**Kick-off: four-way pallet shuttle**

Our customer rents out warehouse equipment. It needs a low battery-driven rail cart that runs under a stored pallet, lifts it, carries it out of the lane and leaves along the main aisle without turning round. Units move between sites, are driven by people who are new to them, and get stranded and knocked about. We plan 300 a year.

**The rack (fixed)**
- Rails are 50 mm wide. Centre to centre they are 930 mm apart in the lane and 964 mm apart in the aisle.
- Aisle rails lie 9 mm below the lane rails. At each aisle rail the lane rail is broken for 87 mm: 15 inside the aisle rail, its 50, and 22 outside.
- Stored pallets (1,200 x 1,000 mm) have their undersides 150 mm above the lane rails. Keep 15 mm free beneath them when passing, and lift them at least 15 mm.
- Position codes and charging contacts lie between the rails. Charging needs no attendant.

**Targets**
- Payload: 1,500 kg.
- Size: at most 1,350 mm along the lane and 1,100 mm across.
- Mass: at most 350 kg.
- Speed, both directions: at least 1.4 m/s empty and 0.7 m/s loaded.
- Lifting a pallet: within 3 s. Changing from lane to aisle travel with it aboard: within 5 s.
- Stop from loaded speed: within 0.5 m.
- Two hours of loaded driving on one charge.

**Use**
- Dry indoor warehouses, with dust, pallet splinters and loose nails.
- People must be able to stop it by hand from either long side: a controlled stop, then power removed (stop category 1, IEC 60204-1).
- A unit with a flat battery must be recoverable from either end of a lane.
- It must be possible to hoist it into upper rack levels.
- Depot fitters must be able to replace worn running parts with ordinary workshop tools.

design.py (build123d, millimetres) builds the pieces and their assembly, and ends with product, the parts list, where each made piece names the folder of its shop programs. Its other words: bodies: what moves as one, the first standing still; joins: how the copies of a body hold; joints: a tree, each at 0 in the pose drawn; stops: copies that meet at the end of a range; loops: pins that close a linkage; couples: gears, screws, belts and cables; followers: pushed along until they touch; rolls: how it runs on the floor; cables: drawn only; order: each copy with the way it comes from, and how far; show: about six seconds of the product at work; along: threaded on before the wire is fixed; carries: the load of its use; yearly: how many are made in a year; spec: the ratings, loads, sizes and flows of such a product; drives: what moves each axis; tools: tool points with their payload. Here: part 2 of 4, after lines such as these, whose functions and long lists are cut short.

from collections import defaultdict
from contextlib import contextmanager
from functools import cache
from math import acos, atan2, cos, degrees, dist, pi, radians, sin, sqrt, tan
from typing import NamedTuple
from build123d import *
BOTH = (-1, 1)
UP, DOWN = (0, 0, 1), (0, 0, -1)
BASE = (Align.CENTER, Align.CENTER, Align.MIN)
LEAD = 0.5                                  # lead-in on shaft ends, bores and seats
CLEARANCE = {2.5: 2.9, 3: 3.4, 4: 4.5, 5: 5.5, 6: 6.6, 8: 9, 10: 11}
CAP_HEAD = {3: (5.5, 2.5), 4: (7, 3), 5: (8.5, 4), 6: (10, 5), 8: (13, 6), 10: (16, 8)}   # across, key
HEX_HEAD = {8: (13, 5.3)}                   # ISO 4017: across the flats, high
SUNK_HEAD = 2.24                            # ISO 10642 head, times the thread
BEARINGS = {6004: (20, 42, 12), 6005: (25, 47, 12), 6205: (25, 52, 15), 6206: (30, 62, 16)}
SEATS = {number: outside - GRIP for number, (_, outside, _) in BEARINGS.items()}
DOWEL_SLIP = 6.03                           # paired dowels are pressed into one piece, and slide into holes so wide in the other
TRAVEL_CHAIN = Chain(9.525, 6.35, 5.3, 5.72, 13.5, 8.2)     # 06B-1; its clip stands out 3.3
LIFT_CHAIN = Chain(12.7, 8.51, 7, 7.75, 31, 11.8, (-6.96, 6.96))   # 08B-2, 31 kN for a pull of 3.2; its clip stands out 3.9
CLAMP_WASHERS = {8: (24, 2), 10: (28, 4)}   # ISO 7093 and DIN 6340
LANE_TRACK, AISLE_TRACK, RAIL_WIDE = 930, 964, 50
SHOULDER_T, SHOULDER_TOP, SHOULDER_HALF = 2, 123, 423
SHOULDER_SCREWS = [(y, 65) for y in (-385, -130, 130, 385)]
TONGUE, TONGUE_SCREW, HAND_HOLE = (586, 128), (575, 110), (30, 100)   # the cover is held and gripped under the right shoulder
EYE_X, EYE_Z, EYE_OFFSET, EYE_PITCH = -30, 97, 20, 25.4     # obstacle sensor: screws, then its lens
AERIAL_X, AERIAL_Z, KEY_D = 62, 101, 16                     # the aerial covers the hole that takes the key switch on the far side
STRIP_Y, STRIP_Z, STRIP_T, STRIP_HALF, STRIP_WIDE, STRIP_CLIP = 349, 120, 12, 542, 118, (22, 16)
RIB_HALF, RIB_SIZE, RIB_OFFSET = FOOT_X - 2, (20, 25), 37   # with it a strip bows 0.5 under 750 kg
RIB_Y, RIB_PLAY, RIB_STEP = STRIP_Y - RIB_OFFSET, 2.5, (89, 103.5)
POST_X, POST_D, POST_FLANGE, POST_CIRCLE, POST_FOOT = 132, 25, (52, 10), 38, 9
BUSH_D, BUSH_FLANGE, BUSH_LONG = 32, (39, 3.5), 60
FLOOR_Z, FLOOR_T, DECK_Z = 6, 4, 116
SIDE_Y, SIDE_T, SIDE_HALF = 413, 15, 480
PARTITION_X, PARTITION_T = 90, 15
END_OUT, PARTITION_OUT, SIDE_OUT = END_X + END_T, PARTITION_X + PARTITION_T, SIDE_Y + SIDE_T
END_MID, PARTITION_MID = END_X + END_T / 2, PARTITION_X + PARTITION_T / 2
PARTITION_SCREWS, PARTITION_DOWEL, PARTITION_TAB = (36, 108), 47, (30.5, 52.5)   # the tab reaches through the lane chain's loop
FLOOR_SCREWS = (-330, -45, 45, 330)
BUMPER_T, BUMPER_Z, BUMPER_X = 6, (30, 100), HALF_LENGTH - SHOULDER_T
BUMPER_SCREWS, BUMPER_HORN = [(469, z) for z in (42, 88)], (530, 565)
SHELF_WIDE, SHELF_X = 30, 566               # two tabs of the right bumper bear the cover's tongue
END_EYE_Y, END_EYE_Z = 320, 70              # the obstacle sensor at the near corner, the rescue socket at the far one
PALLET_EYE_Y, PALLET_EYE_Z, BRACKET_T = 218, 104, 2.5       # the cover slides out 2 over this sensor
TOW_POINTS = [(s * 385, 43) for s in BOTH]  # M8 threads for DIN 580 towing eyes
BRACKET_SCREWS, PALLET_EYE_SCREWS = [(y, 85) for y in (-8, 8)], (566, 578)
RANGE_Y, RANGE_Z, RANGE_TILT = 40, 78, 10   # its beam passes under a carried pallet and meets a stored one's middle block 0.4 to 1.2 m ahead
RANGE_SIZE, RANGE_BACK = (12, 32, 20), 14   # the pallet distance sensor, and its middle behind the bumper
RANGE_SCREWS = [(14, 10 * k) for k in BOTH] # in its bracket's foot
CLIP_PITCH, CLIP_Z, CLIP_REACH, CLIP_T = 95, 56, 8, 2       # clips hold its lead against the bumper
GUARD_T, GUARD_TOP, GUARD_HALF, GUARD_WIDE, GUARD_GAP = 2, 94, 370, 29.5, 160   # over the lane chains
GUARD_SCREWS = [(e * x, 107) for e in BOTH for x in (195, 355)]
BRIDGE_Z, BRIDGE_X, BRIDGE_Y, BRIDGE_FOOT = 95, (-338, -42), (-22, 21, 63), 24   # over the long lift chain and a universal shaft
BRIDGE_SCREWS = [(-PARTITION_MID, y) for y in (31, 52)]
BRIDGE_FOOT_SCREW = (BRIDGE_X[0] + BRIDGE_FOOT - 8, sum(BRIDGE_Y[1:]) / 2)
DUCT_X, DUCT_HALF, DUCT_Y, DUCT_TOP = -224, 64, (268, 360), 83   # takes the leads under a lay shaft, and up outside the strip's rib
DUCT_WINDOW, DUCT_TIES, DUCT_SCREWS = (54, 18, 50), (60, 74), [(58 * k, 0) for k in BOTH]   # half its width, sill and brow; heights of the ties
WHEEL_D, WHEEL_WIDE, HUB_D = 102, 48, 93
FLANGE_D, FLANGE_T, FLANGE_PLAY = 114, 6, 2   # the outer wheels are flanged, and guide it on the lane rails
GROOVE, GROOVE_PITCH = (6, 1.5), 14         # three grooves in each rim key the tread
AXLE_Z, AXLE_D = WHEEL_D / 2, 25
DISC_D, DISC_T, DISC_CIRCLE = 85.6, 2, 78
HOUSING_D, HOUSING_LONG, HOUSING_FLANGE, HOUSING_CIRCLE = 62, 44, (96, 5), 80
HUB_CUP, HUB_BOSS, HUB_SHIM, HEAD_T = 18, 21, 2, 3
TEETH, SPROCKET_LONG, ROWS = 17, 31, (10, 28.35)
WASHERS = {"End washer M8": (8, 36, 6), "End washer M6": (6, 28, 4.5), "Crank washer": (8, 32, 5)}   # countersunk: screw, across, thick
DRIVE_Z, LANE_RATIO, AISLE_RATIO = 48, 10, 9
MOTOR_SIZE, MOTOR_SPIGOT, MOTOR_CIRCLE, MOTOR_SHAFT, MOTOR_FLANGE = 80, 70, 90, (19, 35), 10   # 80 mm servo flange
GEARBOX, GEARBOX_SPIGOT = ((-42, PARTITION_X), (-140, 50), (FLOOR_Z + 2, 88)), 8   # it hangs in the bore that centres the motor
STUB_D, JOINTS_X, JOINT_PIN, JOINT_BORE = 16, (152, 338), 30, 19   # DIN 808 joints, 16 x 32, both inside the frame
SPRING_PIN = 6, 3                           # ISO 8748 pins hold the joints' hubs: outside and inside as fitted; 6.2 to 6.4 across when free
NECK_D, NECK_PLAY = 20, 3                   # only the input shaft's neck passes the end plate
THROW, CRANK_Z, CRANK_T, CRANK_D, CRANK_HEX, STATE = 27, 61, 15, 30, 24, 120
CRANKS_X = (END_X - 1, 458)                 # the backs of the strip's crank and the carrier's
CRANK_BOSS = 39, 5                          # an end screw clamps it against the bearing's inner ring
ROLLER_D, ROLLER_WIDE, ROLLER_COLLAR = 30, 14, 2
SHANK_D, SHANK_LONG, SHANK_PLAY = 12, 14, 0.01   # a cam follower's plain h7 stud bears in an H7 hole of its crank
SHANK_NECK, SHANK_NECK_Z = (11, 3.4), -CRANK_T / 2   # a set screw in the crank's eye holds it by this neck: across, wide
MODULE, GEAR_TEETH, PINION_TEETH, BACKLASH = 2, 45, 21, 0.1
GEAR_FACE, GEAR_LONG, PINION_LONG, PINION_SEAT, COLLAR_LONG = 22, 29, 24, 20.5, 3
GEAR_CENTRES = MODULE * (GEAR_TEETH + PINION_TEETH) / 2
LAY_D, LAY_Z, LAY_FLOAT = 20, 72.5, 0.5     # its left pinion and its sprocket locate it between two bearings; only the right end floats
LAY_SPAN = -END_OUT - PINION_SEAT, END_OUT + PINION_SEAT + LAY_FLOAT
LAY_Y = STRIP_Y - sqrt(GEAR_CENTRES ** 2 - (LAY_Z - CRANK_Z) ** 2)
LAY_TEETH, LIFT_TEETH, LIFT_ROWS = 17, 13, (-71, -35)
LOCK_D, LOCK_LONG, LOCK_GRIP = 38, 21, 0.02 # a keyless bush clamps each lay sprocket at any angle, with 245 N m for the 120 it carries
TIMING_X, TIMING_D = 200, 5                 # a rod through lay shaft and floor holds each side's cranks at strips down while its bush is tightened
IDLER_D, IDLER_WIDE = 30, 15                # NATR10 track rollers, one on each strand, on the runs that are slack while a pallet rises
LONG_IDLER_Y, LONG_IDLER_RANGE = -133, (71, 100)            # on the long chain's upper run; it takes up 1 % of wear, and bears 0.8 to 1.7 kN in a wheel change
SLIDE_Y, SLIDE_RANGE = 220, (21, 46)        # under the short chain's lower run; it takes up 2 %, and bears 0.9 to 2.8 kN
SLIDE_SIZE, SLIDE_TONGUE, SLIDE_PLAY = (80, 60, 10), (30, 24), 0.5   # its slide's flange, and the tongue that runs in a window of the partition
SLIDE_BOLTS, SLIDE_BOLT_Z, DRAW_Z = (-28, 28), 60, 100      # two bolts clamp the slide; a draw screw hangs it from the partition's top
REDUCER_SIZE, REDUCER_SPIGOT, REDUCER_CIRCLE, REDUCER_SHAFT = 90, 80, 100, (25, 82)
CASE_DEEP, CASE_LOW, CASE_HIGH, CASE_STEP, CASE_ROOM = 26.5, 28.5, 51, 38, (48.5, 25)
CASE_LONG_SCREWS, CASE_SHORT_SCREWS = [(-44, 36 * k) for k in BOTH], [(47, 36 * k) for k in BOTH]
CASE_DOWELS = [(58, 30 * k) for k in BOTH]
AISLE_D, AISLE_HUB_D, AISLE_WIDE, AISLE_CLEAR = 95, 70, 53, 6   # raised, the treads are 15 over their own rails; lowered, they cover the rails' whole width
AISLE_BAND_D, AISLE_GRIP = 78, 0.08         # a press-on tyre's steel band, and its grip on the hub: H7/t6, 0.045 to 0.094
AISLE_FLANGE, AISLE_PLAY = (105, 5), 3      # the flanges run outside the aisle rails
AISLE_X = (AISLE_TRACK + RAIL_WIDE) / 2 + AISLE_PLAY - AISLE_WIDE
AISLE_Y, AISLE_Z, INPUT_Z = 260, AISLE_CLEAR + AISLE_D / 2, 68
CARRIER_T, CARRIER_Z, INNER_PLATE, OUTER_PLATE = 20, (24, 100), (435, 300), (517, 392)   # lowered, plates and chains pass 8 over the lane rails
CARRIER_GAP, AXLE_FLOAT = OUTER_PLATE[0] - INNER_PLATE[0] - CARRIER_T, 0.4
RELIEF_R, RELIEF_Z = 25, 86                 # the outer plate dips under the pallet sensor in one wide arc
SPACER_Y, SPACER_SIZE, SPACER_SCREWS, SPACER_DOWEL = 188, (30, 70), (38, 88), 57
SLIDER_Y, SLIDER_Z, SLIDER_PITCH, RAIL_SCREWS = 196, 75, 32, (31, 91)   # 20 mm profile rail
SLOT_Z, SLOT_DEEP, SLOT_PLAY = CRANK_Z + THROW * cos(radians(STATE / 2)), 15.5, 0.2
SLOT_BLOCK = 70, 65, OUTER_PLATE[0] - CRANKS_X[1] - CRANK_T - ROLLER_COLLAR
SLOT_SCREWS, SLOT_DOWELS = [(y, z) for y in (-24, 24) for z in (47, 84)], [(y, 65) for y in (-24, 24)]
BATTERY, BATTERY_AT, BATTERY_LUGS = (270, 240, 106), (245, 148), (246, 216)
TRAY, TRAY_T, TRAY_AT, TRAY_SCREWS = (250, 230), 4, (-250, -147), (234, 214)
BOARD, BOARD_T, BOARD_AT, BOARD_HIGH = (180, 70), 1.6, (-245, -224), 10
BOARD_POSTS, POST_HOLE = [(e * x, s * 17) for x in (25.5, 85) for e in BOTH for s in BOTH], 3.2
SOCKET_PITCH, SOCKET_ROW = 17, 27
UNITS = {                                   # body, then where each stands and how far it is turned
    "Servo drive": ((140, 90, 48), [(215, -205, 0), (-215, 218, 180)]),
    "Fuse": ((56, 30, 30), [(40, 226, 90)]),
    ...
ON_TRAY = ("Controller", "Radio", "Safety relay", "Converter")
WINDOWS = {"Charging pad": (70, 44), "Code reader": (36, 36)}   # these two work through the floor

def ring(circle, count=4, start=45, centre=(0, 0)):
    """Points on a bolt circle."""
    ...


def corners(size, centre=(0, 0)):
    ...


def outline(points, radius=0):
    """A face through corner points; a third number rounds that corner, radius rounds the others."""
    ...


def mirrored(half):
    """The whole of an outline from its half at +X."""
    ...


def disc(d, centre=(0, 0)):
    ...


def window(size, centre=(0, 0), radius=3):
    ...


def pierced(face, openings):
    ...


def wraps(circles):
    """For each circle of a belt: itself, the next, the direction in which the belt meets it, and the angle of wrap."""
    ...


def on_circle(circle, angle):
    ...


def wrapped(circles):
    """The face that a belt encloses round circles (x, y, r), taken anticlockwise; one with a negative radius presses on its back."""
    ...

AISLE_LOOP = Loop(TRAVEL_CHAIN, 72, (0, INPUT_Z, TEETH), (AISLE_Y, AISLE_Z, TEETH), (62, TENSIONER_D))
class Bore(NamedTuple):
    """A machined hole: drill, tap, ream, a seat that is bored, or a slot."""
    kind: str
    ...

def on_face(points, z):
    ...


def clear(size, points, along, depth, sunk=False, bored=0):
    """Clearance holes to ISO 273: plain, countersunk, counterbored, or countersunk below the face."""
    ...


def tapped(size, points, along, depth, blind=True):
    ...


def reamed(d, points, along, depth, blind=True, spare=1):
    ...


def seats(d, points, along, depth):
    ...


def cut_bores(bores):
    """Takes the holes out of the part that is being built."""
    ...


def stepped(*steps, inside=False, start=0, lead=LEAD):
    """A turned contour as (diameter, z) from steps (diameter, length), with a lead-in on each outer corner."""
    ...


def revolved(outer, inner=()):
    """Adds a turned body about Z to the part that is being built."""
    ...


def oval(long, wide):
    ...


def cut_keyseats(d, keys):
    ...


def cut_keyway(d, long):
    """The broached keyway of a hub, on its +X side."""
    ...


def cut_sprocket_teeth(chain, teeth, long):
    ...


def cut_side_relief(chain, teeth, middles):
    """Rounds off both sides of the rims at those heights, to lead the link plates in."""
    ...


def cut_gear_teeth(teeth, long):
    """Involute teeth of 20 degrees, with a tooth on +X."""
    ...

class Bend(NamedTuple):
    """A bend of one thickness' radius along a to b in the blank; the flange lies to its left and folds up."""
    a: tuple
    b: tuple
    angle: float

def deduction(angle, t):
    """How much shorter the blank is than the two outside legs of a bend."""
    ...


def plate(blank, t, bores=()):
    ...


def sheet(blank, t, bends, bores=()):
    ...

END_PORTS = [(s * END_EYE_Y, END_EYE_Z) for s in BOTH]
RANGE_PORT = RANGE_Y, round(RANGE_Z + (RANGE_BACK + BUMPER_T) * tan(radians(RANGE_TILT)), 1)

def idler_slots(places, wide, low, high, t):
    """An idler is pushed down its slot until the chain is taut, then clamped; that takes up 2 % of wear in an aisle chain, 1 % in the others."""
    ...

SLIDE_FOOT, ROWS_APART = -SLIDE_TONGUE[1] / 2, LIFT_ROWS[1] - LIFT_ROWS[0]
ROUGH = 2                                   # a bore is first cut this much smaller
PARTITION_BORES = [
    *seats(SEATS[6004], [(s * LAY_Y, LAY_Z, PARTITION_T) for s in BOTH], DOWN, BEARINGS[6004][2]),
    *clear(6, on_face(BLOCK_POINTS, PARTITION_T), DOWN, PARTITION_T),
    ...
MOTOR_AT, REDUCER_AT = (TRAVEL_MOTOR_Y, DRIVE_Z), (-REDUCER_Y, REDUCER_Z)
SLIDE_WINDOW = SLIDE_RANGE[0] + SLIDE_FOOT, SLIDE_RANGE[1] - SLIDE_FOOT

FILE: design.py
MOTOR_PARTITION_BORES = [*PARTITION_BORES, *seats(MOTOR_SPIGOT, [(*MOTOR_AT, PARTITION_T)], DOWN, PARTITION_T),
                         *clear(6, on_face(ring(MOTOR_CIRCLE, centre=MOTOR_AT), PARTITION_T), DOWN, PARTITION_T)]
REDUCER_PARTITION_BORES = [*PARTITION_BORES, *seats(REDUCER_SPIGOT, [(*REDUCER_AT, PARTITION_T)], DOWN, PARTITION_T),
                           *clear(6, on_face(ring(REDUCER_CIRCLE, centre=REDUCER_AT), 0), UP, PARTITION_T, bored=7),
                           *idler_slots([-LONG_IDLER_Y], 12, *LONG_IDLER_RANGE, PARTITION_T),
                           *tapped(8, [(x - SLIDE_Y, SLIDE_BOLT_Z, 0) for x in SLIDE_BOLTS], UP, PARTITION_T, blind=False),
                           *clear(8, [(-SLIDE_Y, DRAW_Z, PARTITION_T / 2)], (0, -1, 0), DRAW_Z - SLIDE_WINDOW[1]),
                           *tapped(4, [(-y, BRIDGE_Z, PARTITION_T / 2) for _, y in BRIDGE_SCREWS], (0, -1, 0), 8)]


def partition_blank(spigot, centre, cable_ways, windows=()):
    """Its ends clear the chains; cable ways (from, to, floor) and the ribs' notches are open at the top, with round corners."""
    short, (low, high) = 372, PARTITION_TAB
    edge = outline(mirrored([(short, FLOOR_Z), (short, low, 3), (SIDE_Y, low), (SIDE_Y, high), (short, high, 3), (short, 100, 4), (SIDE_Y, 100), (SIDE_Y, DECK_Z)]))
    ways = [window((b - a, 2 * (DECK_Z - z)), ((a + b) / 2, DECK_Z), 6) for a, b, z in cable_ways]
    ways += [window([2 * (size + RIB_PLAY) for size in RIB_SIZE], (s * (RIB_Y + RIB_SIZE[0] / 2), STRIP_Z), 4) for s in BOTH]
    return pierced(edge, [*ways, *windows, disc(spigot - ROUGH, centre), disc(24, (0, DRIVE_Z)), *[disc(36, (s * LAY_Y, LAY_Z)) for s in BOTH]])


def motor_partition_blank():
    return partition_blank(MOTOR_SPIGOT, MOTOR_AT, [(-236, -154, 60), (180, 250, 84)])


def reducer_partition_blank():
    """The draw screw's head lies in a notch too."""
    (low, high), wide = SLIDE_WINDOW, SLIDE_TONGUE[0] + SLIDE_PLAY
    ways = [(148, 198, 100), (-SLIDE_Y - wide / 2, wide / 2 - SLIDE_Y, DRAW_Z), (-BRIDGE_Y[2] - 7, 7 - BRIDGE_Y[1], BRIDGE_Z)]
    return partition_blank(REDUCER_SPIGOT, REDUCER_AT, ways, [window((wide, high - low), (-SLIDE_Y, (low + high) / 2))])


@cache
def make_motor_partition():
    return plate(motor_partition_blank(), PARTITION_T, MOTOR_PARTITION_BORES)


@cache
def make_reducer_partition():
    return plate(reducer_partition_blank(), PARTITION_T, REDUCER_PARTITION_BORES)


def lugs(name):
    """Where the screws of an electric unit stand, seen from above."""
    (long, *_), stands = UNITS[name]
    return [(x + k * (long / 2 + 6) * cos(radians(a)), y + k * (long / 2 + 6) * sin(radians(a))) for x, y, a in stands for k in BOTH]


FLOOR_POINTS = [(e * x, y) for e in BOTH for x in (PARTITION_MID, END_MID) for y in FLOOR_SCREWS]
DUCT_MID = sum(DUCT_Y) / 2
FLOOR_BORES = [
    *clear(5, on_face(FLOOR_POINTS, 0), UP, FLOOR_T, sunk=True),
    *tapped(4, on_face([*[p for name in UNITS if name not in ON_TRAY for p in lugs(name)], *corners(TRAY_SCREWS, TRAY_AT),
                        *corners(BATTERY_LUGS, BATTERY_AT), BRIDGE_FOOT_SCREW], FLOOR_T), DOWN, FLOOR_T, blind=False),
    *tapped(4, [(DUCT_X + x, s * DUCT_MID + y, FLOOR_T) for s in BOTH for x, y in DUCT_SCREWS], DOWN, FLOOR_T, blind=False),
]


def mesh_turns(s):
    """How the lay shaft stands when its pinions mesh with gears whose keys stand at STATE."""
    toward = degrees(atan2(s * (STRIP_Y - LAY_Y), LAY_Z - CRANK_Z))
    return (toward + 180 - (STATE - toward) * GEAR_TEETH / PINION_TEETH + 180 / PINION_TEETH) % (s * 360 / PINION_TEETH)


def floor_blank():
    ways = [disc(40, (e * POST_X, s * STRIP_Y)) for e in BOTH for s in BOTH]
    ways += [disc(6, p) for name in ON_TRAY for p in lugs(name)]   # room for the tips of the screws in the electrics plate
    ways += [window((wide + 1, long + 1), UNITS[name][1][0][:2]) for name, (long, wide) in WINDOWS.items()]
    ways += [disc(TIMING_D + 1, (TIMING_X, s * LAY_Y + (LAY_Z - FLOOR_Z + FLOOR_T / 2) * tan(radians(mesh_turns(s))))) for s in BOTH]   # the slanted timing rod fills it
    return pierced(window((2 * END_OUT, 2 * SIDE_Y - 1)), ways)


@cache
def make_floor():
    return plate(floor_blank(), FLOOR_T, FLOOR_BORES)


BUMPER_BEND, BUMPER_LEG = SIDE_Y - deduction(90, BUMPER_T) / 2, BUMPER_X - BUMPER_SCREWS[0][0] + 11
SHELF_BEND, SHELF_END = DECK_Z - deduction(90, BUMPER_T) / 2, TONGUE_SCREW[1] + SHELF_WIDE / 2
BUMPER_BENDS = [Bend((-SHELF_END, SHELF_BEND), (SHELF_END, SHELF_BEND), 90),
                Bend((BUMPER_BEND, BUMPER_Z[1]), (BUMPER_BEND, BUMPER_Z[0]), 90), Bend((-BUMPER_BEND, BUMPER_Z[0]), (-BUMPER_BEND, BUMPER_Z[1]), 90)]
END_EYE_SCREWS = [(s * (END_EYE_Y + EYE_OFFSET), END_EYE_Z + k * EYE_PITCH / 2) for s in BOTH for k in BOTH]
RANGE_FOOT = RANGE_Y + RANGE_SIZE[0] / 2, RANGE_Z
BUMPER_BORES = [
    *tapped(5, on_face(SHOULDER_SCREWS, 0), UP, BUMPER_T, blind=False),
    *tapped(4, [(s * PALLET_EYE_Y + y, z, 0) for s in BOTH for y, z in BRACKET_SCREWS], UP, BUMPER_T, blind=False),
    *tapped(4, [(RANGE_FOOT[0] + y, RANGE_FOOT[1] + z, 0) for y, z in RANGE_SCREWS], UP, BUMPER_T, blind=False),
    *tapped(4, [(k * CLIP_PITCH, CLIP_Z, 0) for k in range(-3, 4)], UP, BUMPER_T, blind=False),
    *tapped(8, on_face(TOW_POINTS, 0), UP, BUMPER_T, blind=False),
    *tapped(4, [(s * TONGUE_SCREW[1], DECK_Z, BUMPER_X - TONGUE_SCREW[0]) for s in BOTH], (0, -1, 0), BUMPER_T, blind=False),
    *clear(3, on_face(END_EYE_SCREWS, 0), UP, BUMPER_T, sunk=True),
    *[b for s in BOTH for b in tapped(6, [(s * SIDE_Y, z, BUMPER_X - x) for x, z in BUMPER_SCREWS], (-s, 0, 0), BUMPER_T, blind=False)],
]


def bumper_blank():
    """A horn on each leg props the shoulder's corner."""
    leg = lambda run: BUMPER_BEND + run - deduction(90, BUMPER_T) / 2
    (low, high), (far, near), top = BUMPER_Z, (leg(BUMPER_X - x) for x in BUMPER_HORN), SHOULDER_TOP - SHOULDER_T
    tip = SHELF_BEND + BUMPER_X - SHELF_X - deduction(90, BUMPER_T) / 2
    shelf = [(SHELF_END, high), (SHELF_END, tip), (SHELF_END - SHELF_WIDE, tip), (SHELF_END - SHELF_WIDE, high)]
    edge = outline(mirrored([(leg(BUMPER_LEG), low), (leg(BUMPER_LEG), high), (far, high), (far, top), (near, top), (near, high), *shelf]), 3)
    return pierced(edge, [disc(KEY_D + 0.3, p) for p in [*END_PORTS, RANGE_PORT]])


@cache
def make_bumper():
    """Reaches round the carrier and bears the shoulder and the end's sensors; its Z points inward."""
    return sheet(bumper_blank(), BUMPER_T, BUMPER_BENDS, BUMPER_BORES)


BRACKET_X, BRACKET_WIDE = BUMPER_X - BUMPER_T, 28
BRACKET_BEND = PALLET_EYE_Z - deduction(90, BRACKET_T) / 2
BRACKET_BENDS = [Bend((-BRACKET_WIDE / 2, BRACKET_BEND), (BRACKET_WIDE / 2, BRACKET_BEND), 90)]


def bracket_blank():
    shelf = lambda x: BRACKET_BEND - deduction(90, BRACKET_T) / 2 + BRACKET_X - x
    low, high = BRACKET_SCREWS[0][1] - 7, shelf(PALLET_EYE_SCREWS[0] - 6)
    holes = [*[disc(CLEARANCE[4], p) for p in BRACKET_SCREWS], *[disc(CLEARANCE[3], (0, shelf(x))) for x in PALLET_EYE_SCREWS]]
    return pierced(window((BRACKET_WIDE, high - low), (0, (high + low) / 2), 2), holes)


@cache
def make_sensor_bracket():
    return sheet(bracket_blank(), BRACKET_T, BRACKET_BENDS)


TIE_SLOT = (8, 3)
GUARD_BEND = deduction(90, GUARD_T) / 2
GUARD_BENDS = [Bend((GUARD_HALF, GUARD_BEND), (-GUARD_HALF, GUARD_BEND), 90)]


def guard_blank():
    """Y runs inward from the side plate; the flange is left out where partitions and cables pass."""
    flange = GUARD_TOP - GUARD_T - GUARD_SCREWS[0][1] + 2 * GUARD_BEND
    edge = outline(mirrored([(GUARD_GAP, 2 * GUARD_T + 0.2), (GUARD_GAP, flange - 7, 2), (GUARD_HALF, flange - 7, 2), (GUARD_HALF, GUARD_WIDE, 2)]))
    return pierced(edge, [*[disc(CLEARANCE[4], (x, flange)) for x, _ in GUARD_SCREWS], *[window(TIE_SLOT, (100 * k, 14.5), 1) for k in range(-3, 4)]])


@cache
def make_chain_guard():
    return sheet(guard_blank(), GUARD_T, GUARD_BENDS)


BRIDGE_LEG = BRIDGE_X[0] + GUARD_BEND
BRIDGE_HEEL = BRIDGE_LEG - (BRIDGE_Z + GUARD_T - FLOOR_Z) + 2 * GUARD_BEND
BRIDGE_BENDS = [Bend((x, -BRIDGE_Y[2]), (x, -BRIDGE_Y[1]), 90) for x in (BRIDGE_LEG, BRIDGE_HEEL)]


def bridge_blank():
    """Seen from below. A key reaches the foot's screw through the top."""
    (near, neck, far), foot = (-y for y in BRIDGE_Y), lambda run: BRIDGE_HEEL + GUARD_BEND - run
    wide, x, y = (BRIDGE_X[0] + 46, -PARTITION_OUT - 7), *BRIDGE_FOOT_SCREW
    edge = outline([(foot(BRIDGE_FOOT), far), (BRIDGE_X[1], far), (BRIDGE_X[1], neck), (wide[1], neck), (wide[1], near), (wide[0], near), (wide[0], neck), (foot(BRIDGE_FOOT), neck)], 2)
    holes = [disc(CLEARANCE[4], (foot(x - BRIDGE_X[0]), -y)), disc(12, (x, -y)), *[disc(5, (a, -b)) for a, b in BRIDGE_SCREWS]]
    return pierced(edge, [*holes, *[window(TIE_SLOT, (a, -b), 1) for a, b in ((-65, 42), (-140, 42), (-190, 0), (-235, 0), (-268, 0))]])


@cache
def make_cable_bridge():
    return sheet(bridge_blank(), GUARD_T, BRIDGE_BENDS)


DUCT_BEND = (DUCT_Y[1] - DUCT_Y[0]) / 2 - GUARD_BEND
DUCT_BENDS = [Bend((-k * DUCT_HALF, k * DUCT_BEND), (k * DUCT_HALF, k * DUCT_BEND), 90) for k in BOTH]


def duct_blank():
    """Y runs outward. The leads come in by the inner wall's window, lie on the bottom, and are tied to the walls."""
    wall = lambda z: DUCT_BEND - GUARD_BEND + z - FLOOR_Z
    half, sill, brow = DUCT_WINDOW
    ties = [window(TIE_SLOT[::-1], (SOCKET_PITCH * j, k * wall(z)), 1) for k in BOTH for z in DUCT_TIES for j in range(-3, 4)]
    way_in = window((2 * half, brow - sill), (0, -wall((sill + brow) / 2)))
    return pierced(window((2 * DUCT_HALF, 2 * wall(DUCT_TOP))), [way_in, *ties, *[disc(CLEARANCE[4], p) for p in DUCT_SCREWS]])


@cache
def make_cable_duct():
    return sheet(duct_blank(), GUARD_T, DUCT_BENDS)


RANGE_HALF = RANGE_SIZE[1] / 2 + 2
RANGE_BENDS = [Bend((GUARD_BEND, -RANGE_HALF), (GUARD_BEND, RANGE_HALF), 90)]


def range_bracket_blank():
    """Its foot lies on the bumper; the two holes in its web set the sensor's tilt."""
    web = lambda run: 2 * GUARD_BEND - run
    tip, toe = web(RANGE_BACK + 8), RANGE_SCREWS[0][0] + 7
    holes = [*[disc(CLEARANCE[3], p) for p in ring(EYE_PITCH, 2, 90 + RANGE_TILT, (web(RANGE_BACK), 0))], *[disc(CLEARANCE[4], p) for p in RANGE_SCREWS]]
    return pierced(window((toe - tip, 2 * RANGE_HALF), ((toe + tip) / 2, 0), 2), holes)


@cache
def make_range_bracket():
    return sheet(range_bracket_blank(), GUARD_T, RANGE_BENDS)


TRAY_BORES = [*tapped(4, on_face([p for name in ON_TRAY for p in lugs(name)], TRAY_T), DOWN, TRAY_T, blind=False),
              *tapped(3, [(BOARD_AT[0] + x, BOARD_AT[1] + y, TRAY_T) for x, y in BOARD_POSTS], DOWN, TRAY_T, blind=False)]


def tray_blank():
    return pierced(window(TRAY, TRAY_AT), [disc(CLEARANCE[4], p) for p in corners(TRAY_SCREWS, TRAY_AT)])


@cache
def make_electrics_plate():
    return plate(tray_blank(), TRAY_T, TRAY_BORES)


@cache
def make_interface_board():
    return plate(pierced(window(BOARD, radius=0), [disc(POST_HOLE, p) for p in BOARD_POSTS]), BOARD_T)


# ======== Wheels; Z is the axis and points outward

SEAT_LONG = BEARINGS[6205][2]
HOUSING = (stepped((HOUSING_D - 0.03, SIDE_T), HOUSING_FLANGE, (HOUSING_D, HOUSING_LONG - SIDE_T - HOUSING_FLANGE[1])),
           stepped((SEATS[6205], SEAT_LONG), (46, HOUSING_LONG - 2 * SEAT_LONG), (SEATS[6205], SEAT_LONG), inside=True))
HOUSING_BORES = clear(6, on_face(ring(HOUSING_CIRCLE), SIDE_T + HOUSING_FLANGE[1]), DOWN, HOUSING_FLANGE[1], sunk=True)


@cache
def make_bearing_housing():
    with BuildPart() as part:
        revolved(*HOUSING)
        cut_bores(HOUSING_BORES)
    return part.part


def sleeve(long):
    return stepped((32, long), lead=0.3), stepped((AXLE_D + 0.2, long), inside=True, lead=0.3)


BEARINGS_APART = CARRIER_GAP + 2
BEARING_SPACER, INPUT_SLEEVE = sleeve(HOUSING_LONG - 2 * SEAT_LONG), sleeve(BEARINGS_APART)
HUB_SPACER = [[(d, 0), (d, HUB_SHIM)] for d in (32, AXLE_D + 0.2)]


def turned(outer, inner=()):
    with BuildPart() as part:
        revolved(outer, inner)
    return part.part


@cache
def make_bearing_spacer():
    return turned(*BEARING_SPACER)


@cache
def make_hub_spacer():
    return turned(*HUB_SPACER)


@cache
def make_input_sleeve():
    return turned(*INPUT_SLEEVE)


def axle(profile, keys, bores):
    with BuildPart() as part:
        revolved(*profile)
        cut_keyseats(AXLE_D, keys)
        cut_bores(bores)
    return part.part


BOSS_START = SPROCKET_LONG + HOUSING_LONG + HUB_SHIM
LANE_AXLE = (stepped((32, HEAD_T), (AXLE_D, BOSS_START + HUB_BOSS - 0.5), start=-HEAD_T), ())
LANE_AXLE_KEYS = [(SPROCKET_LONG / 2, 20), (BOSS_START + 9.5, 18)]
LANE_AXLE_END = tapped(8, [(0, 0, LANE_AXLE[0][-1][1])], DOWN, 16)
CARRIER_SPAN = BEARINGS_APART + 2 * SEAT_LONG + HUB_SHIM
AISLE_AXLE = (stepped((32, HEAD_T), (AXLE_D, CARRIER_SPAN + SPROCKET_LONG - 0.5), start=-HEAD_T), ())
AISLE_AXLE_KEYS = [(CARRIER_SPAN + SPROCKET_LONG / 2, 25), (SEAT_LONG + BEARINGS_APART / 2, 20)]
AISLE_AXLE_END = tapped(8, [(0, 0, AISLE_AXLE[0][-1][1])], DOWN, 16)
AXLE_X = INNER_PLATE[0] + CARRIER_T - SEAT_LONG
STUB_LONG, STUB_SEAT = AXLE_X - HEAD_T - JOINTS_X[1] - JOINT_BORE, 24
INPUT_SHAFT = (stepped((STUB_D - 0.02, STUB_SEAT), (NECK_D, STUB_LONG - STUB_SEAT), (32, HEAD_T), (AXLE_D, CARRIER_SPAN + SPROCKET_LONG - 0.5), start=-HEAD_T - STUB_LONG), ())
INPUT_PIN = [Bore("ream", (STUB_D / 2, 0, JOINTS_X[1] + JOINT_PIN - AXLE_X), (-1, 0, 0), 6, STUB_D)]

@cache
def make_lane_axle():
    return axle(LANE_AXLE, LANE_AXLE_KEYS, LANE_AXLE_END)


@cache
def make_aisle_axle():
    return axle(AISLE_AXLE, AISLE_AXLE_KEYS, AISLE_AXLE_END)


@cache
def make_input_shaft():
    return axle(INPUT_SHAFT, AISLE_AXLE_KEYS[:1], AISLE_AXLE_END + INPUT_PIN)


def hub_bore(start, *relief):
    recess, cup = WHEEL_WIDE - HUB_CUP - HUB_BOSS - DISC_T, HUB_CUP - start - sum(deep for _, deep in relief)
    return stepped(*relief, (HOUSING_D + 4, cup), (AXLE_D, HUB_BOSS), (40, recess), (DISC_D + 0.6, DISC_T), inside=True, start=start)


FLANGE_ROOT = (LANE_TRACK - RAIL_WIDE) / 2 - FLANGE_PLAY - (SIDE_Y + HOUSING_LONG + HUB_SHIM - HUB_CUP)
FLANGE_BACK = FLANGE_ROOT - FLANGE_T
LANE_HUB = ([(HUB_D, 0), (HUB_D, WHEEL_WIDE)], hub_bore(0))
FLANGED_HUB = ([(FLANGE_D - 2, FLANGE_BACK), (FLANGE_D, FLANGE_BACK + 1), (FLANGE_D, FLANGE_ROOT - 2), (WHEEL_D + 2, FLANGE_ROOT), (HUB_D, FLANGE_ROOT), (HUB_D, WHEEL_WIDE)],
               hub_bore(FLANGE_BACK, (HOUSING_FLANGE[0] + 2, 2)))
HUB_BORES = tapped(2.5, on_face(ring(DISC_CIRCLE, start=0), WHEEL_WIDE - DISC_T), DOWN, 7)
AISLE_NOSE, AISLE_BACK = AISLE_X - AXLE_X - SEAT_LONG, AISLE_WIDE + AISLE_FLANGE[1]
NOSE = [(31, 0), (31, 1), (38, 1)]          # a boss that ends so bears on a bearing's inner ring alone
BOSS_D = NOSE[-1][0]
AISLE_SEAT = AISLE_HUB_D + AISLE_GRIP
AISLE_HUB = ([*[(d, z - AISLE_NOSE) for d, z in NOSE], (BOSS_D, 0), (AISLE_SEAT - 2, 0), (AISLE_SEAT, 2), (AISLE_SEAT, AISLE_WIDE), (AISLE_D + 2, AISLE_WIDE),
              (AISLE_FLANGE[0], AISLE_WIDE + 1.5), (AISLE_FLANGE[0], AISLE_BACK - 1), (AISLE_FLANGE[0] - 2, AISLE_BACK), (BOSS_D, AISLE_BACK),
              *[(d, BEARINGS_APART - AISLE_NOSE - z) for d, z in reversed(NOSE)]],
             stepped((AXLE_D, BEARINGS_APART), inside=True, start=-AISLE_NOSE))
GROOVES = [[WHEEL_WIDE / 2 + k * GROOVE_PITCH + j * GROOVE[0] / 2 for j in BOTH] for k in (-1, 0, 1)]


def rim_grooves(mode):
    for low, high in GROOVES:
        extrude(Pos(Z=low) * pierced(disc(HUB_D + 2), [disc(HUB_D - 2 * GROOVE[1])]), high - low, dir=UP, mode=mode)


def hub(profile):
    with BuildPart() as part:
        revolved(*profile)
        rim_grooves(Mode.SUBTRACT)
        cut_keyway(AXLE_D, WHEEL_WIDE)
        cut_bores(HUB_BORES)
    return part.part


@cache
def make_lane_hub():
    return hub(LANE_HUB)


@cache
def make_flanged_hub():
    return hub(FLANGED_HUB)


@cache
def make_aisle_hub():
    with BuildPart() as part:
        revolved(*AISLE_HUB)
        cut_keyway(AXLE_D, AISLE_WIDE)
    return part.part


def tread(back):
    """Polyurethane of 95 Shore A for 2.2 kN, bonded to its primed, grooved and knurled rim; moulded where a wheel maker would cast it"""
    with BuildPart() as part:
        extrude(Pos(Z=back) * pierced(disc(WHEEL_D), [disc(HUB_D)]), WHEEL_WIDE - back, dir=UP)
        fillet(part.edges().filter_by(GeomType.CIRCLE).sort_by_distance((WHEEL_D / 2, 0, WHEEL_WIDE))[0], 2)
        rim_grooves(Mode.ADD)
    return part.part


@cache
def make_lane_tread():
    return tread(0)


@cache
def make_flanged_tread():
    return tread(FLANGE_ROOT)


@cache
def make_aisle_tread():
    """Cast and bonded on its band by the tyre maker. It bears 4.4 kN rolling at 0.8 m/s, and 5.7 in a quick stop."""
    with BuildPart() as part:
        extrude(pierced(disc(AISLE_D), [disc(AISLE_BAND_D)]), AISLE_WIDE, dir=UP)
        chamfer(part.edges().filter_by(GeomType.CIRCLE).group_by(SortBy.RADIUS)[-1], LEAD)
    return part.part


@cache
def make_aisle_band():
    return turned([(AISLE_BAND_D, 0), (AISLE_BAND_D, AISLE_WIDE)], stepped((AISLE_HUB_D, AISLE_WIDE), inside=True))


DISC_BORES = clear(2.5, on_face(ring(DISC_CIRCLE, start=0), DISC_T), DOWN, DISC_T, sunk=True)


@cache
def make_hub_disc():
    return plate(disc(DISC_D), DISC_T, DISC_BORES)


# ======== Sprockets, shafts, gears and cranks

def rims(chain, teeth, waist, middles):
    """The contour over toothed rims at those heights, with the waist between them."""
    tip, half = chain.tip(teeth), chain.tooth / 2
    return [p for z in middles for p in ((waist, z - half), (tip, z - half), (tip, z + half), (waist, z + half))][1:-1]


WAIST, LIFT_WAIST, LAY_HUB = 41, 38, 54     # hubs that clear the link plates, to ISO 606
TRAVEL_SPROCKET = ([*NOSE, (BOSS_D, ROWS[0] - TRAVEL_CHAIN.tooth / 2), *rims(TRAVEL_CHAIN, TEETH, WAIST, ROWS)], stepped((AXLE_D, SPROCKET_LONG), inside=True))
TRAVEL_SPROCKET_BORES = tapped(4, [(-BOSS_D / 2, 0, 4.5)], (1, 0, 0), (BOSS_D - AXLE_D) / 2 + 0.5, blind=False)   # in the soft boss, across from the key
LIFT_RIMS = [row - LIFT_ROWS[0] + strand - LIFT_CHAIN.strands[0] + LIFT_CHAIN.tooth / 2 for row in LIFT_ROWS for strand in LIFT_CHAIN.strands]
LIFT_SPROCKET_LONG = LIFT_RIMS[-1] + LIFT_CHAIN.tooth / 2
LIFT_SPROCKET = rims(LIFT_CHAIN, LIFT_TEETH, LIFT_WAIST, LIFT_RIMS), stepped((REDUCER_SHAFT[0], LIFT_SPROCKET_LONG), inside=True)
LAY_STOP, LAY_NOSE = BEARINGS[6004][2] - PARTITION_OUT, (26.5, 5)   # the nose, or the far side's sleeve, bears on the inner ring in the partition
LAY_RIMS = [LIFT_ROWS[0] + strand - LAY_STOP for strand in LIFT_CHAIN.strands]
LAY_SPROCKET_LONG = LAY_RIMS[-1] + LIFT_CHAIN.tooth / 2
LOCK_SEAT = LAY_SPROCKET_LONG - LOCK_LONG
LAY_SPROCKET = ([(LAY_NOSE[0], 0), LAY_NOSE, (LAY_HUB, LAY_NOSE[1]), (LAY_HUB, LAY_RIMS[0] - LIFT_CHAIN.tooth / 2), *rims(LIFT_CHAIN, LAY_TEETH, LAY_HUB, LAY_RIMS)],
                stepped((LAY_D, LOCK_SEAT), (LOCK_D, LOCK_LONG), inside=True))
SLEEVE_BODY = 32
LAY_SLEEVE = stepped(LAY_NOSE, (SLEEVE_BODY, ROWS_APART - LAY_NOSE[1]), lead=0.3), stepped((LAY_D, ROWS_APART), inside=True, lead=0.3)
LAY_SLEEVE_BORES = tapped(4, [(SLEEVE_BODY / 2, 0, ROWS_APART / 2)], (-1, 0, 0), (SLEEVE_BODY - LAY_D) / 2 + 0.5, blind=False)


def sprocket(profile, chain, teeth, middles, keyed_on=0, bores=()):
    """Its teeth are induction hardened."""
    long = profile[0][-1][1]
    with BuildPart() as part:
        revolved(*profile)
        cut_side_relief(chain, teeth, middles)
        cut_sprocket_teeth(chain, teeth, long)
        if keyed_on:
            cut_keyway(keyed_on, long)
        if bores:
            cut_bores(bores)
    return part.part


@cache
def make_travel_sprocket():
    return sprocket(TRAVEL_SPROCKET, TRAVEL_CHAIN, TEETH, ROWS, AXLE_D, TRAVEL_SPROCKET_BORES)


@cache
def make_lift_sprocket():
    return sprocket(LIFT_SPROCKET, LIFT_CHAIN, LIFT_TEETH, LIFT_RIMS, REDUCER_SHAFT[0])


@cache
def make_lay_sprocket():
    return sprocket(LAY_SPROCKET, LIFT_CHAIN, LAY_TEETH, LAY_RIMS)


@cache
def make_lay_sleeve():
    """A long set collar that brings the far sprocket out to the short chain's row."""
    with BuildPart() as part:
        revolved(*LAY_SLEEVE)
        cut_bores(LAY_SLEEVE_BORES)
    return part.part


DRIVE_HALF = SIDE_Y + BEARINGS[6005][2]
DRIVE_KEYS = [(sum(GEARBOX[1]) / 2, 90), *[(s * (SIDE_Y - SPROCKET_LONG / 2), 28) for s in BOTH]]   # they bear 29 and 59 MPa at the peak of 89 N m
PINION_KEY, GEAR_KEY = (10.5, 26), (12.5, 33)   # seats for square-ended keys, which are one width shorter
LAY_KEYS = [(e * (END_OUT + PINION_KEY[0]), PINION_KEY[1]) for e in BOTH]
LAY_ENDS = [b for e, z in zip(BOTH, LAY_SPAN) for b in tapped(6, [(0, 0, z)], (0, 0, -e), 13)]
TIMING_HOLE = [Bore("ream", (LAY_D / 2, 0, TIMING_X), (-1, 0, 0), TIMING_D, LAY_D)]


def long_shaft(d, span, keys, bores=()):
    """Ground shafting, h6."""
    with BuildPart() as part:
        extrude(Pos(Z=span[0]) * disc(d), span[1] - span[0], dir=UP)
        chamfer(part.edges().filter_by(GeomType.CIRCLE), LEAD)
        cut_keyseats(d, keys)
        if bores:
            cut_bores(bores)
    return part.part


@cache
def make_drive_shaft():
    return long_shaft(AXLE_D, (-DRIVE_HALF, DRIVE_HALF), DRIVE_KEYS)


@cache
def make_lay_shaft():
    return long_shaft(LAY_D, LAY_SPAN, LAY_KEYS, LAY_ENDS + TIMING_HOLE)


GEAR_NOSE, GEAR_BOSS = 2, 50
GEAR = ([(39, 0), (39, GEAR_NOSE), *[(MODULE * (GEAR_TEETH + 2), z) for z in (GEAR_NOSE, GEAR_FACE)], (GEAR_BOSS, GEAR_FACE), (GEAR_BOSS, GEAR_LONG)],
        stepped((CRANK_D, GEAR_LONG), inside=True))
PINION = ([(26.5, 0), (26.5, 1), (MODULE * (PINION_TEETH + 2), 1), (MODULE * (PINION_TEETH + 2), PINION_LONG)],
          stepped((LAY_D, PINION_SEAT), (WASHERS["End washer M6"][1] + 1, PINION_LONG - PINION_SEAT), inside=True))


def gear(profile, teeth, bore):
    long = profile[0][-1][1]
    with BuildPart() as part:
        revolved(*profile)
        cut_gear_teeth(teeth, long)
        cut_keyway(bore, long)
    return part.part


@cache
def make_lift_gear():
    return gear(GEAR, GEAR_TEETH, CRANK_D)


@cache
def make_pinion():
    return gear(PINION, PINION_TEETH, LAY_D)


CRANK_RECESS, CRANK_DRAW = WASHERS["Crank washer"][2], 0.5   # the washer lies flush in the crank, and the shaft ends short of it
CRANKSHAFT_SPAN = [x - END_OUT + e * (CRANK_T - CRANK_RECESS - CRANK_DRAW) for e, x in zip(BOTH, CRANKS_X)]
HEX_LONG, HEX_GRIP, HEX_LEAD = CRANK_T + CRANK_BOSS[1] - CRANK_RECESS, 0.02, (CRANK_D - CRANK_HEX + LEAD) / 2
CRANKSHAFT = ([(CRANK_HEX - LEAD, CRANKSHAFT_SPAN[0]), (CRANK_D, CRANKSHAFT_SPAN[0] + HEX_LEAD), (CRANK_D, GEAR_LONG), *stepped((CRANK_BOSS[0], COLLAR_LONG), start=GEAR_LONG),
               (CRANK_D, GEAR_LONG + COLLAR_LONG), (CRANK_D, CRANKSHAFT_SPAN[1] - HEX_LEAD), (CRANK_HEX - LEAD, CRANKSHAFT_SPAN[1])], ())
CRANKSHAFT_ENDS = [b for e, z in zip(BOTH, CRANKSHAFT_SPAN) for b in tapped(8, [(0, 0, z)], (0, 0, -e), 16)]


def hexagon_corners(flats):
    """With a flat on +X."""
    return ring(flats / cos(radians(30)), 6, 30)


def hexagon(flats):
    return outline(hexagon_corners(flats))


@cache
def make_crankshaft():
    """Its hexagon ends set the two cranks 60 degrees apart."""
    with BuildPart() as part:
        revolved(*CRANKSHAFT)
        for z in (CRANKSHAFT_SPAN[0], CRANKSHAFT_SPAN[1] - HEX_LONG):
            extrude(Pos(Z=z) * pierced(disc(CRANK_D + 2), [hexagon(CRANK_HEX + HEX_GRIP)]), HEX_LONG, dir=UP, mode=Mode.SUBTRACT)
        cut_keyseats(CRANK_D, [GEAR_KEY])
        cut_bores(CRANKSHAFT_ENDS)
    return part.part


CRANK_HUB, CRANK_EYE = 24, 13
CRANK_BORES = [Bore("pocket", (0, 0, CRANK_T), DOWN, WASHERS["Crank washer"][1] + 1, CRANK_RECESS), Bore("drill", (0, 0, CRANK_T - CRANK_RECESS), DOWN, CRANK_HEX + 0.5, HEX_LONG),
               *reamed(SHANK_D, [(THROW, 0, CRANK_T)], DOWN, CRANK_T, blind=False), *tapped(4, [(THROW + CRANK_EYE, 0, CRANK_T + SHANK_NECK_Z)], (-1, 0, 0), 9)]


def crank_blank():
    return wrapped([(0, 0, CRANK_HUB), (THROW, 0, CRANK_EYE)])


@cache
def make_crank():
    with BuildPart() as part:
        extrude(crank_blank(), CRANK_T, dir=UP)
        extrude(disc(CRANK_BOSS[0]), CRANK_BOSS[1], dir=DOWN)
        extrude(hexagon(CRANK_HEX), CRANK_T, both=True, mode=Mode.SUBTRACT)
        cut_bores(CRANK_BORES)
    return part.part


CASE_SEAT = GEAR_LONG + COLLAR_LONG + BEARINGS[6206][2]
CASE_BORES = [
    Bore("seat", (0, 0, CASE_DEEP), UP, SEATS[6206], CASE_SEAT - CASE_DEEP, 0, SEATS[6206] + 2 * LEAD),
    Bore("pocket", (0, 0, CASE_SEAT), UP, 54, CASE_HIGH - CASE_SEAT),
    *reamed(6, on_face(CASE_DOWELS, 0), UP, 9),
    *clear(6, on_face(CASE_LONG_SCREWS, CASE_HIGH), DOWN, CASE_HIGH),
    *clear(6, on_face(CASE_SHORT_SCREWS, CASE_LOW), DOWN, CASE_LOW, bored=7.5),
]


def case_outline():
    (a, b), (c, d), wall, lobe = CASE_LONG_SCREWS, CASE_SHORT_SCREWS, CASE_ROOM[0] + 4.5, 8
    return wrapped([(*a, lobe), (0, 0, wall), (*c, lobe), (GEAR_CENTRES, 0, CASE_ROOM[1] + 7), (*d, lobe), (0, 0, wall), (*b, lobe), (0, 0, wall)])


@cache
def make_gear_case():
    """Closed by the end plate, and packed with grease. Its X points from the crankshaft to the lay shaft."""
    with BuildPart() as part:
        extrude(case_outline(), CASE_HIGH, dir=UP)
        with Locations((CASE_STEP, 0, CASE_LOW)):
            Box(2 * GEAR_CENTRES, 2 * GEAR_CENTRES, CASE_HIGH, align=(Align.MIN, Align.CENTER, Align.MIN), mode=Mode.SUBTRACT)
        for x, r in zip((0, GEAR_CENTRES), CASE_ROOM):
            extrude(disc(2 * r, (x, 0)), CASE_DEEP, dir=UP, mode=Mode.SUBTRACT)
        cut_bores(CASE_BORES)
    return part.part


# ======== Carriers

CARRIER_AXES = [(-AISLE_Y, AISLE_Z), (0, INPUT_Z), (AISLE_Y, AISLE_Z)]
SPACER_POINTS = [(s * SPACER_Y, z) for s in BOTH for z in SPACER_SCREWS]
SLIDER_POINTS = [(s * SLIDER_Y + k * SLIDER_PITCH / 2, SLIDER_Z) for s in BOTH for k in BOTH]
SLOT_POINTS = [(s * STRIP_Y + y, z) for s in BOTH for y, z in SLOT_SCREWS]
SPACER_PINS = [(s * SPACER_Y, SPACER_DOWEL) for s in BOTH]
SLOT_PINS = [(s * STRIP_Y + y, z) for s in BOTH for y, z in SLOT_DOWELS]
# Seats and dowel holes are cut from the faces that lie on the spacers. The outer rings slide in H7 seats, between shoulders that leave AXLE_FLOAT.
INNER_PLATE_BORES = [*seats(BEARINGS[6205][1], on_face(CARRIER_AXES, CARRIER_T), DOWN, SEAT_LONG), *reamed(6, on_face(SPACER_PINS, CARRIER_T), DOWN, 9),
                     *tapped(10, on_face(SPACER_POINTS, CARRIER_T), DOWN, CARRIER_T, blind=False), *clear(5, on_face(SLIDER_POINTS, CARRIER_T), DOWN, CARRIER_T, bored=5)]
OUTER_PLATE_BORES = [*seats(BEARINGS[6205][1], on_face(CARRIER_AXES, 0), UP, BEARINGS_APART - CARRIER_GAP + SEAT_LONG + AXLE_FLOAT),
                     *reamed(DOWEL_SLIP, on_face(SPACER_PINS + SLOT_PINS, 0), UP, 9), *idler_slots([s * AISLE_LOOP.idler[0] for s in BOTH], 10, 64, 89, CARRIER_T),
                     *clear(10, on_face(SPACER_POINTS, CARRIER_T), DOWN, CARRIER_T, bored=10.5), *clear(8, on_face(SLOT_POINTS, CARRIER_T), DOWN, CARRIER_T)]


def carrier_blank(half, reliefs=()):
    return pierced(window((2 * half, CARRIER_Z[1] - CARRIER_Z[0]), (0, sum(CARRIER_Z) / 2), 5), [*reliefs, *[disc(45, p) for p in CARRIER_AXES]])


def outer_carrier_blank():
    """Relieved where it rises under the pallet sensor."""
    return carrier_blank(OUTER_PLATE[1], [disc(2 * RELIEF_R, (s * PALLET_EYE_Y, RELIEF_Z + RELIEF_R)) for s in BOTH])


@cache
def make_inner_carrier_plate():
    return plate(carrier_blank(INNER_PLATE[1]), CARRIER_T, INNER_PLATE_BORES)


@cache
def make_outer_carrier_plate():
    return plate(outer_carrier_blank(), CARRIER_T, OUTER_PLATE_BORES)


SPACER_Z = sum(SPACER_SCREWS) / 2
SPACER_BORES = [*clear(10, [(0, z, CARRIER_GAP) for z in SPACER_SCREWS], DOWN, CARRIER_GAP), *reamed(6, [(0, SPACER_DOWEL, CARRIER_GAP)], DOWN, CARRIER_GAP, blind=False)]


@cache
def make_carrier_spacer():
    return plate(window(SPACER_SIZE, (0, SPACER_Z), 0), CARRIER_GAP, SPACER_BORES)


SLOT_BLOCK_Z, SLOT_RADIUS = CARRIER_Z[1] - SLOT_BLOCK[1] / 2, 1
SLOT_BORES = [*tapped(8, on_face(SLOT_SCREWS, SLOT_BLOCK[2]), DOWN, 17), *reamed(6, on_face(SLOT_DOWELS, SLOT_BLOCK[2]), DOWN, 9)]


@cache
def make_slot_block():
    """The outer crank's roller runs in its hardened slot, in the plane of the aisle wheels."""
    with BuildPart() as part:
        extrude(window(SLOT_BLOCK[:2], (0, SLOT_BLOCK_Z), 0), SLOT_BLOCK[2], dir=UP)
        extrude(Plane.YZ * window((ROLLER_D + SLOT_PLAY, 2 * SLOT_DEEP), (SLOT_Z, 0), SLOT_RADIUS), SLOT_BLOCK[0], both=True, mode=Mode.SUBTRACT)
        cut_bores(SLOT_BORES)
    return part.part


# ======== Bought parts, by their outsides

def hex_socket(flats, top, deep):
    extrude(Pos(Z=top) * hexagon(flats), deep, dir=DOWN, mode=Mode.SUBTRACT)


@cache
def make_screw(kind, d, long):
    """ISO 4762 cap, ISO 10642 sunk, ISO 7380 button or ISO 4026 set screw."""
    key = {2.5: 1.5, 3: 2, 4: 2.5, 5: 3, 6: 4, 8: 5}.get(d)
    cap, cap_key = CAP_HEAD.get(d, (0, 0))
    head, flats, deep = {
        "Cap": ([(d, 0), (cap, 0), (cap, 0.9 * d), (cap - 0.2 * d, d)], cap_key, 0.55 * d),
        "Sunk": ([(d, -0.62 * d), (SUNK_HEAD * d, 0)], key, 0.44 * d),
        "Button": ([(d, 0), (1.9 * d, 0), (1.9 * d, 0.08 * d), (1.72 * d, 0.22 * d), (1.3 * d, 0.43 * d), (0.76 * d, 0.55 * d)], key, 0.33 * d),
        "Set": ([(d, 0)], d / 2, 0.5 * d)}[kind]
    with BuildPart() as part:
        revolved([(0.8 * d, -long), (d, 0.1 * d - long), *head])
        hex_socket(flats, head[-1][1], deep)
    return part.part


@cache
def make_hex_screw(d, long):
    flats, high = HEX_HEAD[d]
    with BuildPart() as part:
        revolved([(0.8 * d, -long), (d, 0.1 * d - long), (d, 0)])
        extrude(Rot(Z=30) * hexagon(flats), high, dir=UP)
    return part.part


@cache
def make_dowel(d, long):
    return turned(stepped((d, long), lead=0.6))


@cache
def make_spring_pin(long):
    outside, inside = SPRING_PIN
    return turned(stepped((outside, long)), [(inside, 0), (inside, long)])


@cache
def make_key(wide, high, long, square=False):
    return plate(window((long, wide), radius=0) if square else oval(long, wide), high)


@cache
def make_ring(number, inner):
    bore, outside, wide = BEARINGS[number]
    race = bore + 0.32 * (outside - bore)
    small, large = (bore, race) if inner else (race + 0.6, outside)
    return turned(stepped((large, wide), lead=0.6), stepped((small, wide), inside=True, lead=0.6))


@cache
def make_end_washer(name):
    with BuildPart() as part:
        revolved(stepped(WASHERS[name][1:]))
        cut_bores(washer_bore(name))
    return part.part


def washer_bore(name):
    size, _, t = WASHERS[name]
    return clear(size, [(0, 0, t)], DOWN, t, sunk=True)


@cache
def make_locking_bush():
    (head, flats), high = CAP_HEAD[5], 5
    with BuildPart() as part:
        revolved(stepped((LOCK_D + LOCK_GRIP, LOCK_LONG), lead=0.2), stepped((LAY_D - LOCK_GRIP, LOCK_LONG), inside=True, lead=0.2))
        Box(LOCK_D, 1, 3 * LOCK_LONG, align=(Align.MIN, Align.CENTER, Align.CENTER), mode=Mode.SUBTRACT)
        for p in ring((LOCK_D + LAY_D) / 2, 8, 22.5):
            extrude(Pos(*p, LOCK_LONG) * disc(head), high, dir=UP)
            extrude(Pos(*p, LOCK_LONG + high) * hexagon(flats), high / 2, dir=DOWN, mode=Mode.SUBTRACT)
    return part.part


STUDS = {3: (5.5, 3.5, 7), 5: (8, 8, 10)}   # hexagon spacers by thread: flats, stud, tapped depth


@cache
def make_hex_spacer(d, long):
    flats, stud, deep = STUDS[d]
    with BuildPart() as part:
        extrude(hexagon(flats), long, dir=UP)
        extrude(disc(d), stud, dir=DOWN)
        extrude(Pos(Z=long) * disc(d), deep, dir=DOWN, mode=Mode.SUBTRACT)
    return part.part


@cache
def make_bush():
    return turned(stepped((BUSH_D, BUSH_LONG - BUSH_FLANGE[1]), BUSH_FLANGE, start=BUSH_FLANGE[1] - BUSH_LONG), stepped((POST_D, BUSH_LONG), inside=True, start=BUSH_FLANGE[1] - BUSH_LONG))


@cache
def make_chain(loop):
    chain, circles, rollers = loop.chain, loop.circles(loop.taut()), []
    edge = lambda grow: wrapped([(x, y, r + grow) for x, y, r in circles])
    band, half = pierced(edge(chain.high / 2), [edge(-chain.high / 2)]), chain.wide / 2 - 0.8
    sides = [-half, *[strand + k * chain.inner / 2 for strand in chain.strands for k in BOTH], half]
    for a, b, came, wrap in wraps(circles):
        start, finish = (Vector(on_circle(c, came + wrap)) for c in (a, b))
        rollers += [start + (finish - start).normalized() * (k * chain.pitch) for k in range(2, int((finish - start).length / chain.pitch) - 1)]
    with BuildPart() as part:
        for low, high in zip(sides[::2], sides[1::2]):
            extrude(Pos(Z=low) * band, high - low, dir=UP)
        with Locations(rollers):
            Cylinder(chain.roller / 2, 2 * sides[-2])
    return part.part


@cache
def make_clamp_washer(size):
    d, t = CLAMP_WASHERS[size]
    return plate(pierced(disc(d), [disc(1.05 * size)]), t)


@cache
def make_nut():
    """With a nylon insert."""
    with BuildPart() as part:
        extrude(Rot(Z=30) * hexagon(16), 8.4, dir=UP)
        revolved([(15, 8.4), (15, 10.3), (12.8, 11.4)])
        Hole(5)
    return part.part


@cache
def make_idler_core():
    return turned(stepped((23, 1.5), (16, IDLER_WIDE - 3), (23, 1.5), lead=0.2), stepped((10.05, IDLER_WIDE), inside=True, lead=0.3))


@cache
def make_idler_roller():
    return turned(stepped((IDLER_D, IDLER_WIDE - 1), start=0.5), stepped((23.4, 1.1), (16.1, IDLER_WIDE - 3.2), (23.4, 1.1), inside=True, start=0.5, lead=0.1))


@cache
def make_roller_stud():
    d, (neck, wide) = SHANK_D - SHANK_PLAY, SHANK_NECK
    low, high = (SHANK_NECK_Z + k * wide / 2 for k in BOTH)
    shank = [(d - 2 * LEAD, -SHANK_LONG), (d, LEAD - SHANK_LONG), (d, low - LEAD), (neck, low), (neck, high), (d, high + LEAD), (d, 0)]
    with BuildPart() as part:
        revolved([*shank, (20, 0), (20, ROLLER_COLLAR - 0.2), (15, ROLLER_COLLAR - 0.2), (15, ROLLER_WIDE), (20, ROLLER_WIDE), (20, ROLLER_COLLAR + ROLLER_WIDE)])
        hex_socket(6, ROLLER_COLLAR + ROLLER_WIDE, 5)
    return part.part


@cache
def make_cam_roller():
    return turned(stepped((ROLLER_D, ROLLER_WIDE), start=ROLLER_COLLAR), stepped((15.1, ROLLER_WIDE - 2.2), (20.4, 2.2), inside=True, start=ROLLER_COLLAR, lead=0.1))


def rail_section(play=0):
    return outline(mirrored([(10 + play, -play), (10 + play, 7), (7.5 + play, 9.5), (7.5 + play, 11.5), (10 + play, 14), (10 + play, 17.5 + play)]))


RAIL_BORES = tapped(6, on_face([(0, z) for z in RAIL_SCREWS], 0), UP, 10)
SLIDER_HIGH = INNER_PLATE[0] - END_OUT
SLIDER_BORES = tapped(5, [(k * SLIDER_PITCH / 2, SLIDER_Z, SLIDER_HIGH) for k in BOTH], DOWN, 6)


@cache
def make_profile_rail():
    with BuildPart() as part:
        extrude(Plane.XZ.offset(-FLOOR_Z - 1) * rail_section(), DECK_Z - FLOOR_Z - 2, dir=(0, 1, 0))
        cut_bores(RAIL_BORES)
    return part.part


@cache
def make_slider():
    with BuildPart() as part:
        body = window((44, SLIDER_HIGH - 5), (0, (SLIDER_HIGH + 5) / 2), 1.5).cut(rail_section(0.05)).face()
        extrude(Plane.XZ.offset(-SLIDER_Z) * body, 25, both=True)
        cut_bores(SLIDER_BORES)
    return part.part


def keyed(d, long, z=0, play=0):
    """A shaft end with its key, or with play the bore that takes it."""
    return (Pos(Z=z) * Solid.make_cylinder(d / 2 + play, long)).fuse(Solid.make_box(d / 2 + 2.5 + play, 6 + 2 * play, long, Plane((0, -3 - play, z))))


POWER_PLUG, ENCODER_PLUG, PLUG_HIGH = 55, 15, 47            # from the motor's tail; over its axis
MOTOR_BORES = clear(6, on_face(ring(MOTOR_CIRCLE), -MOTOR_FLANGE), UP, MOTOR_FLANGE)


@cache
def make_motor_case(long):
    """Its brake and encoder lie in the tail; plugs on +Y."""
    half, cut = MOTOR_SIZE / 2, 21
    with BuildPart() as part:
        extrude(window((MOTOR_SIZE,) * 2, radius=4), MOTOR_FLANGE, dir=DOWN)
        extrude(outline(mirrored([(cut, -half), (cut, -cut - 8), (cut + 8, -cut), (half, -cut), (half, cut), (cut + 8, cut), (cut, cut + 8), (cut, half)])), long, dir=DOWN)
        Cylinder(MOTOR_SPIGOT / 2 - 0.01, 3, align=BASE)
        for back, size in ((POWER_PLUG, 30), (ENCODER_PLUG, 20)):
            with Locations((0, PLUG_HIGH - 1, back - long)):
                Box(size, 14, size)
        add(turned([(MOTOR_SHAFT[0] + 0.1, 3), (MOTOR_SHAFT[0] + 0.1, -19.8), (41, -19.8), (41, -90.2)][::-1]), mode=Mode.SUBTRACT)
        cut_bores(MOTOR_BORES)
    return part.part


@cache
def make_motor_rotor():
    with BuildPart() as part:
        revolved([(40, -90), (40, -20), (MOTOR_SHAFT[0], -20), (MOTOR_SHAFT[0], 5)])
        add(keyed(MOTOR_SHAFT[0], MOTOR_SHAFT[1] - 5, 5))
    return part.part


SLEEVE_D, INPUT_D, MESH_GAP = 36, 32, 0.1


def collared(d, start, end, collar=-45, play=0):
    low, high = collar - 4 - play, collar + 4 + play
    return [(d + 2 * play, start), (d + 2 * play, low), (d + 14 + 2 * play, low), (d + 14 + 2 * play, high), (d + 2 * play, high), (d + 2 * play, end)]


GEARBOX_BORES = tapped(6, [(PARTITION_X, y, z - DRIVE_Z) for y, z in ring(MOTOR_CIRCLE, centre=MOTOR_AT)], (-1, 0, 0), 12)
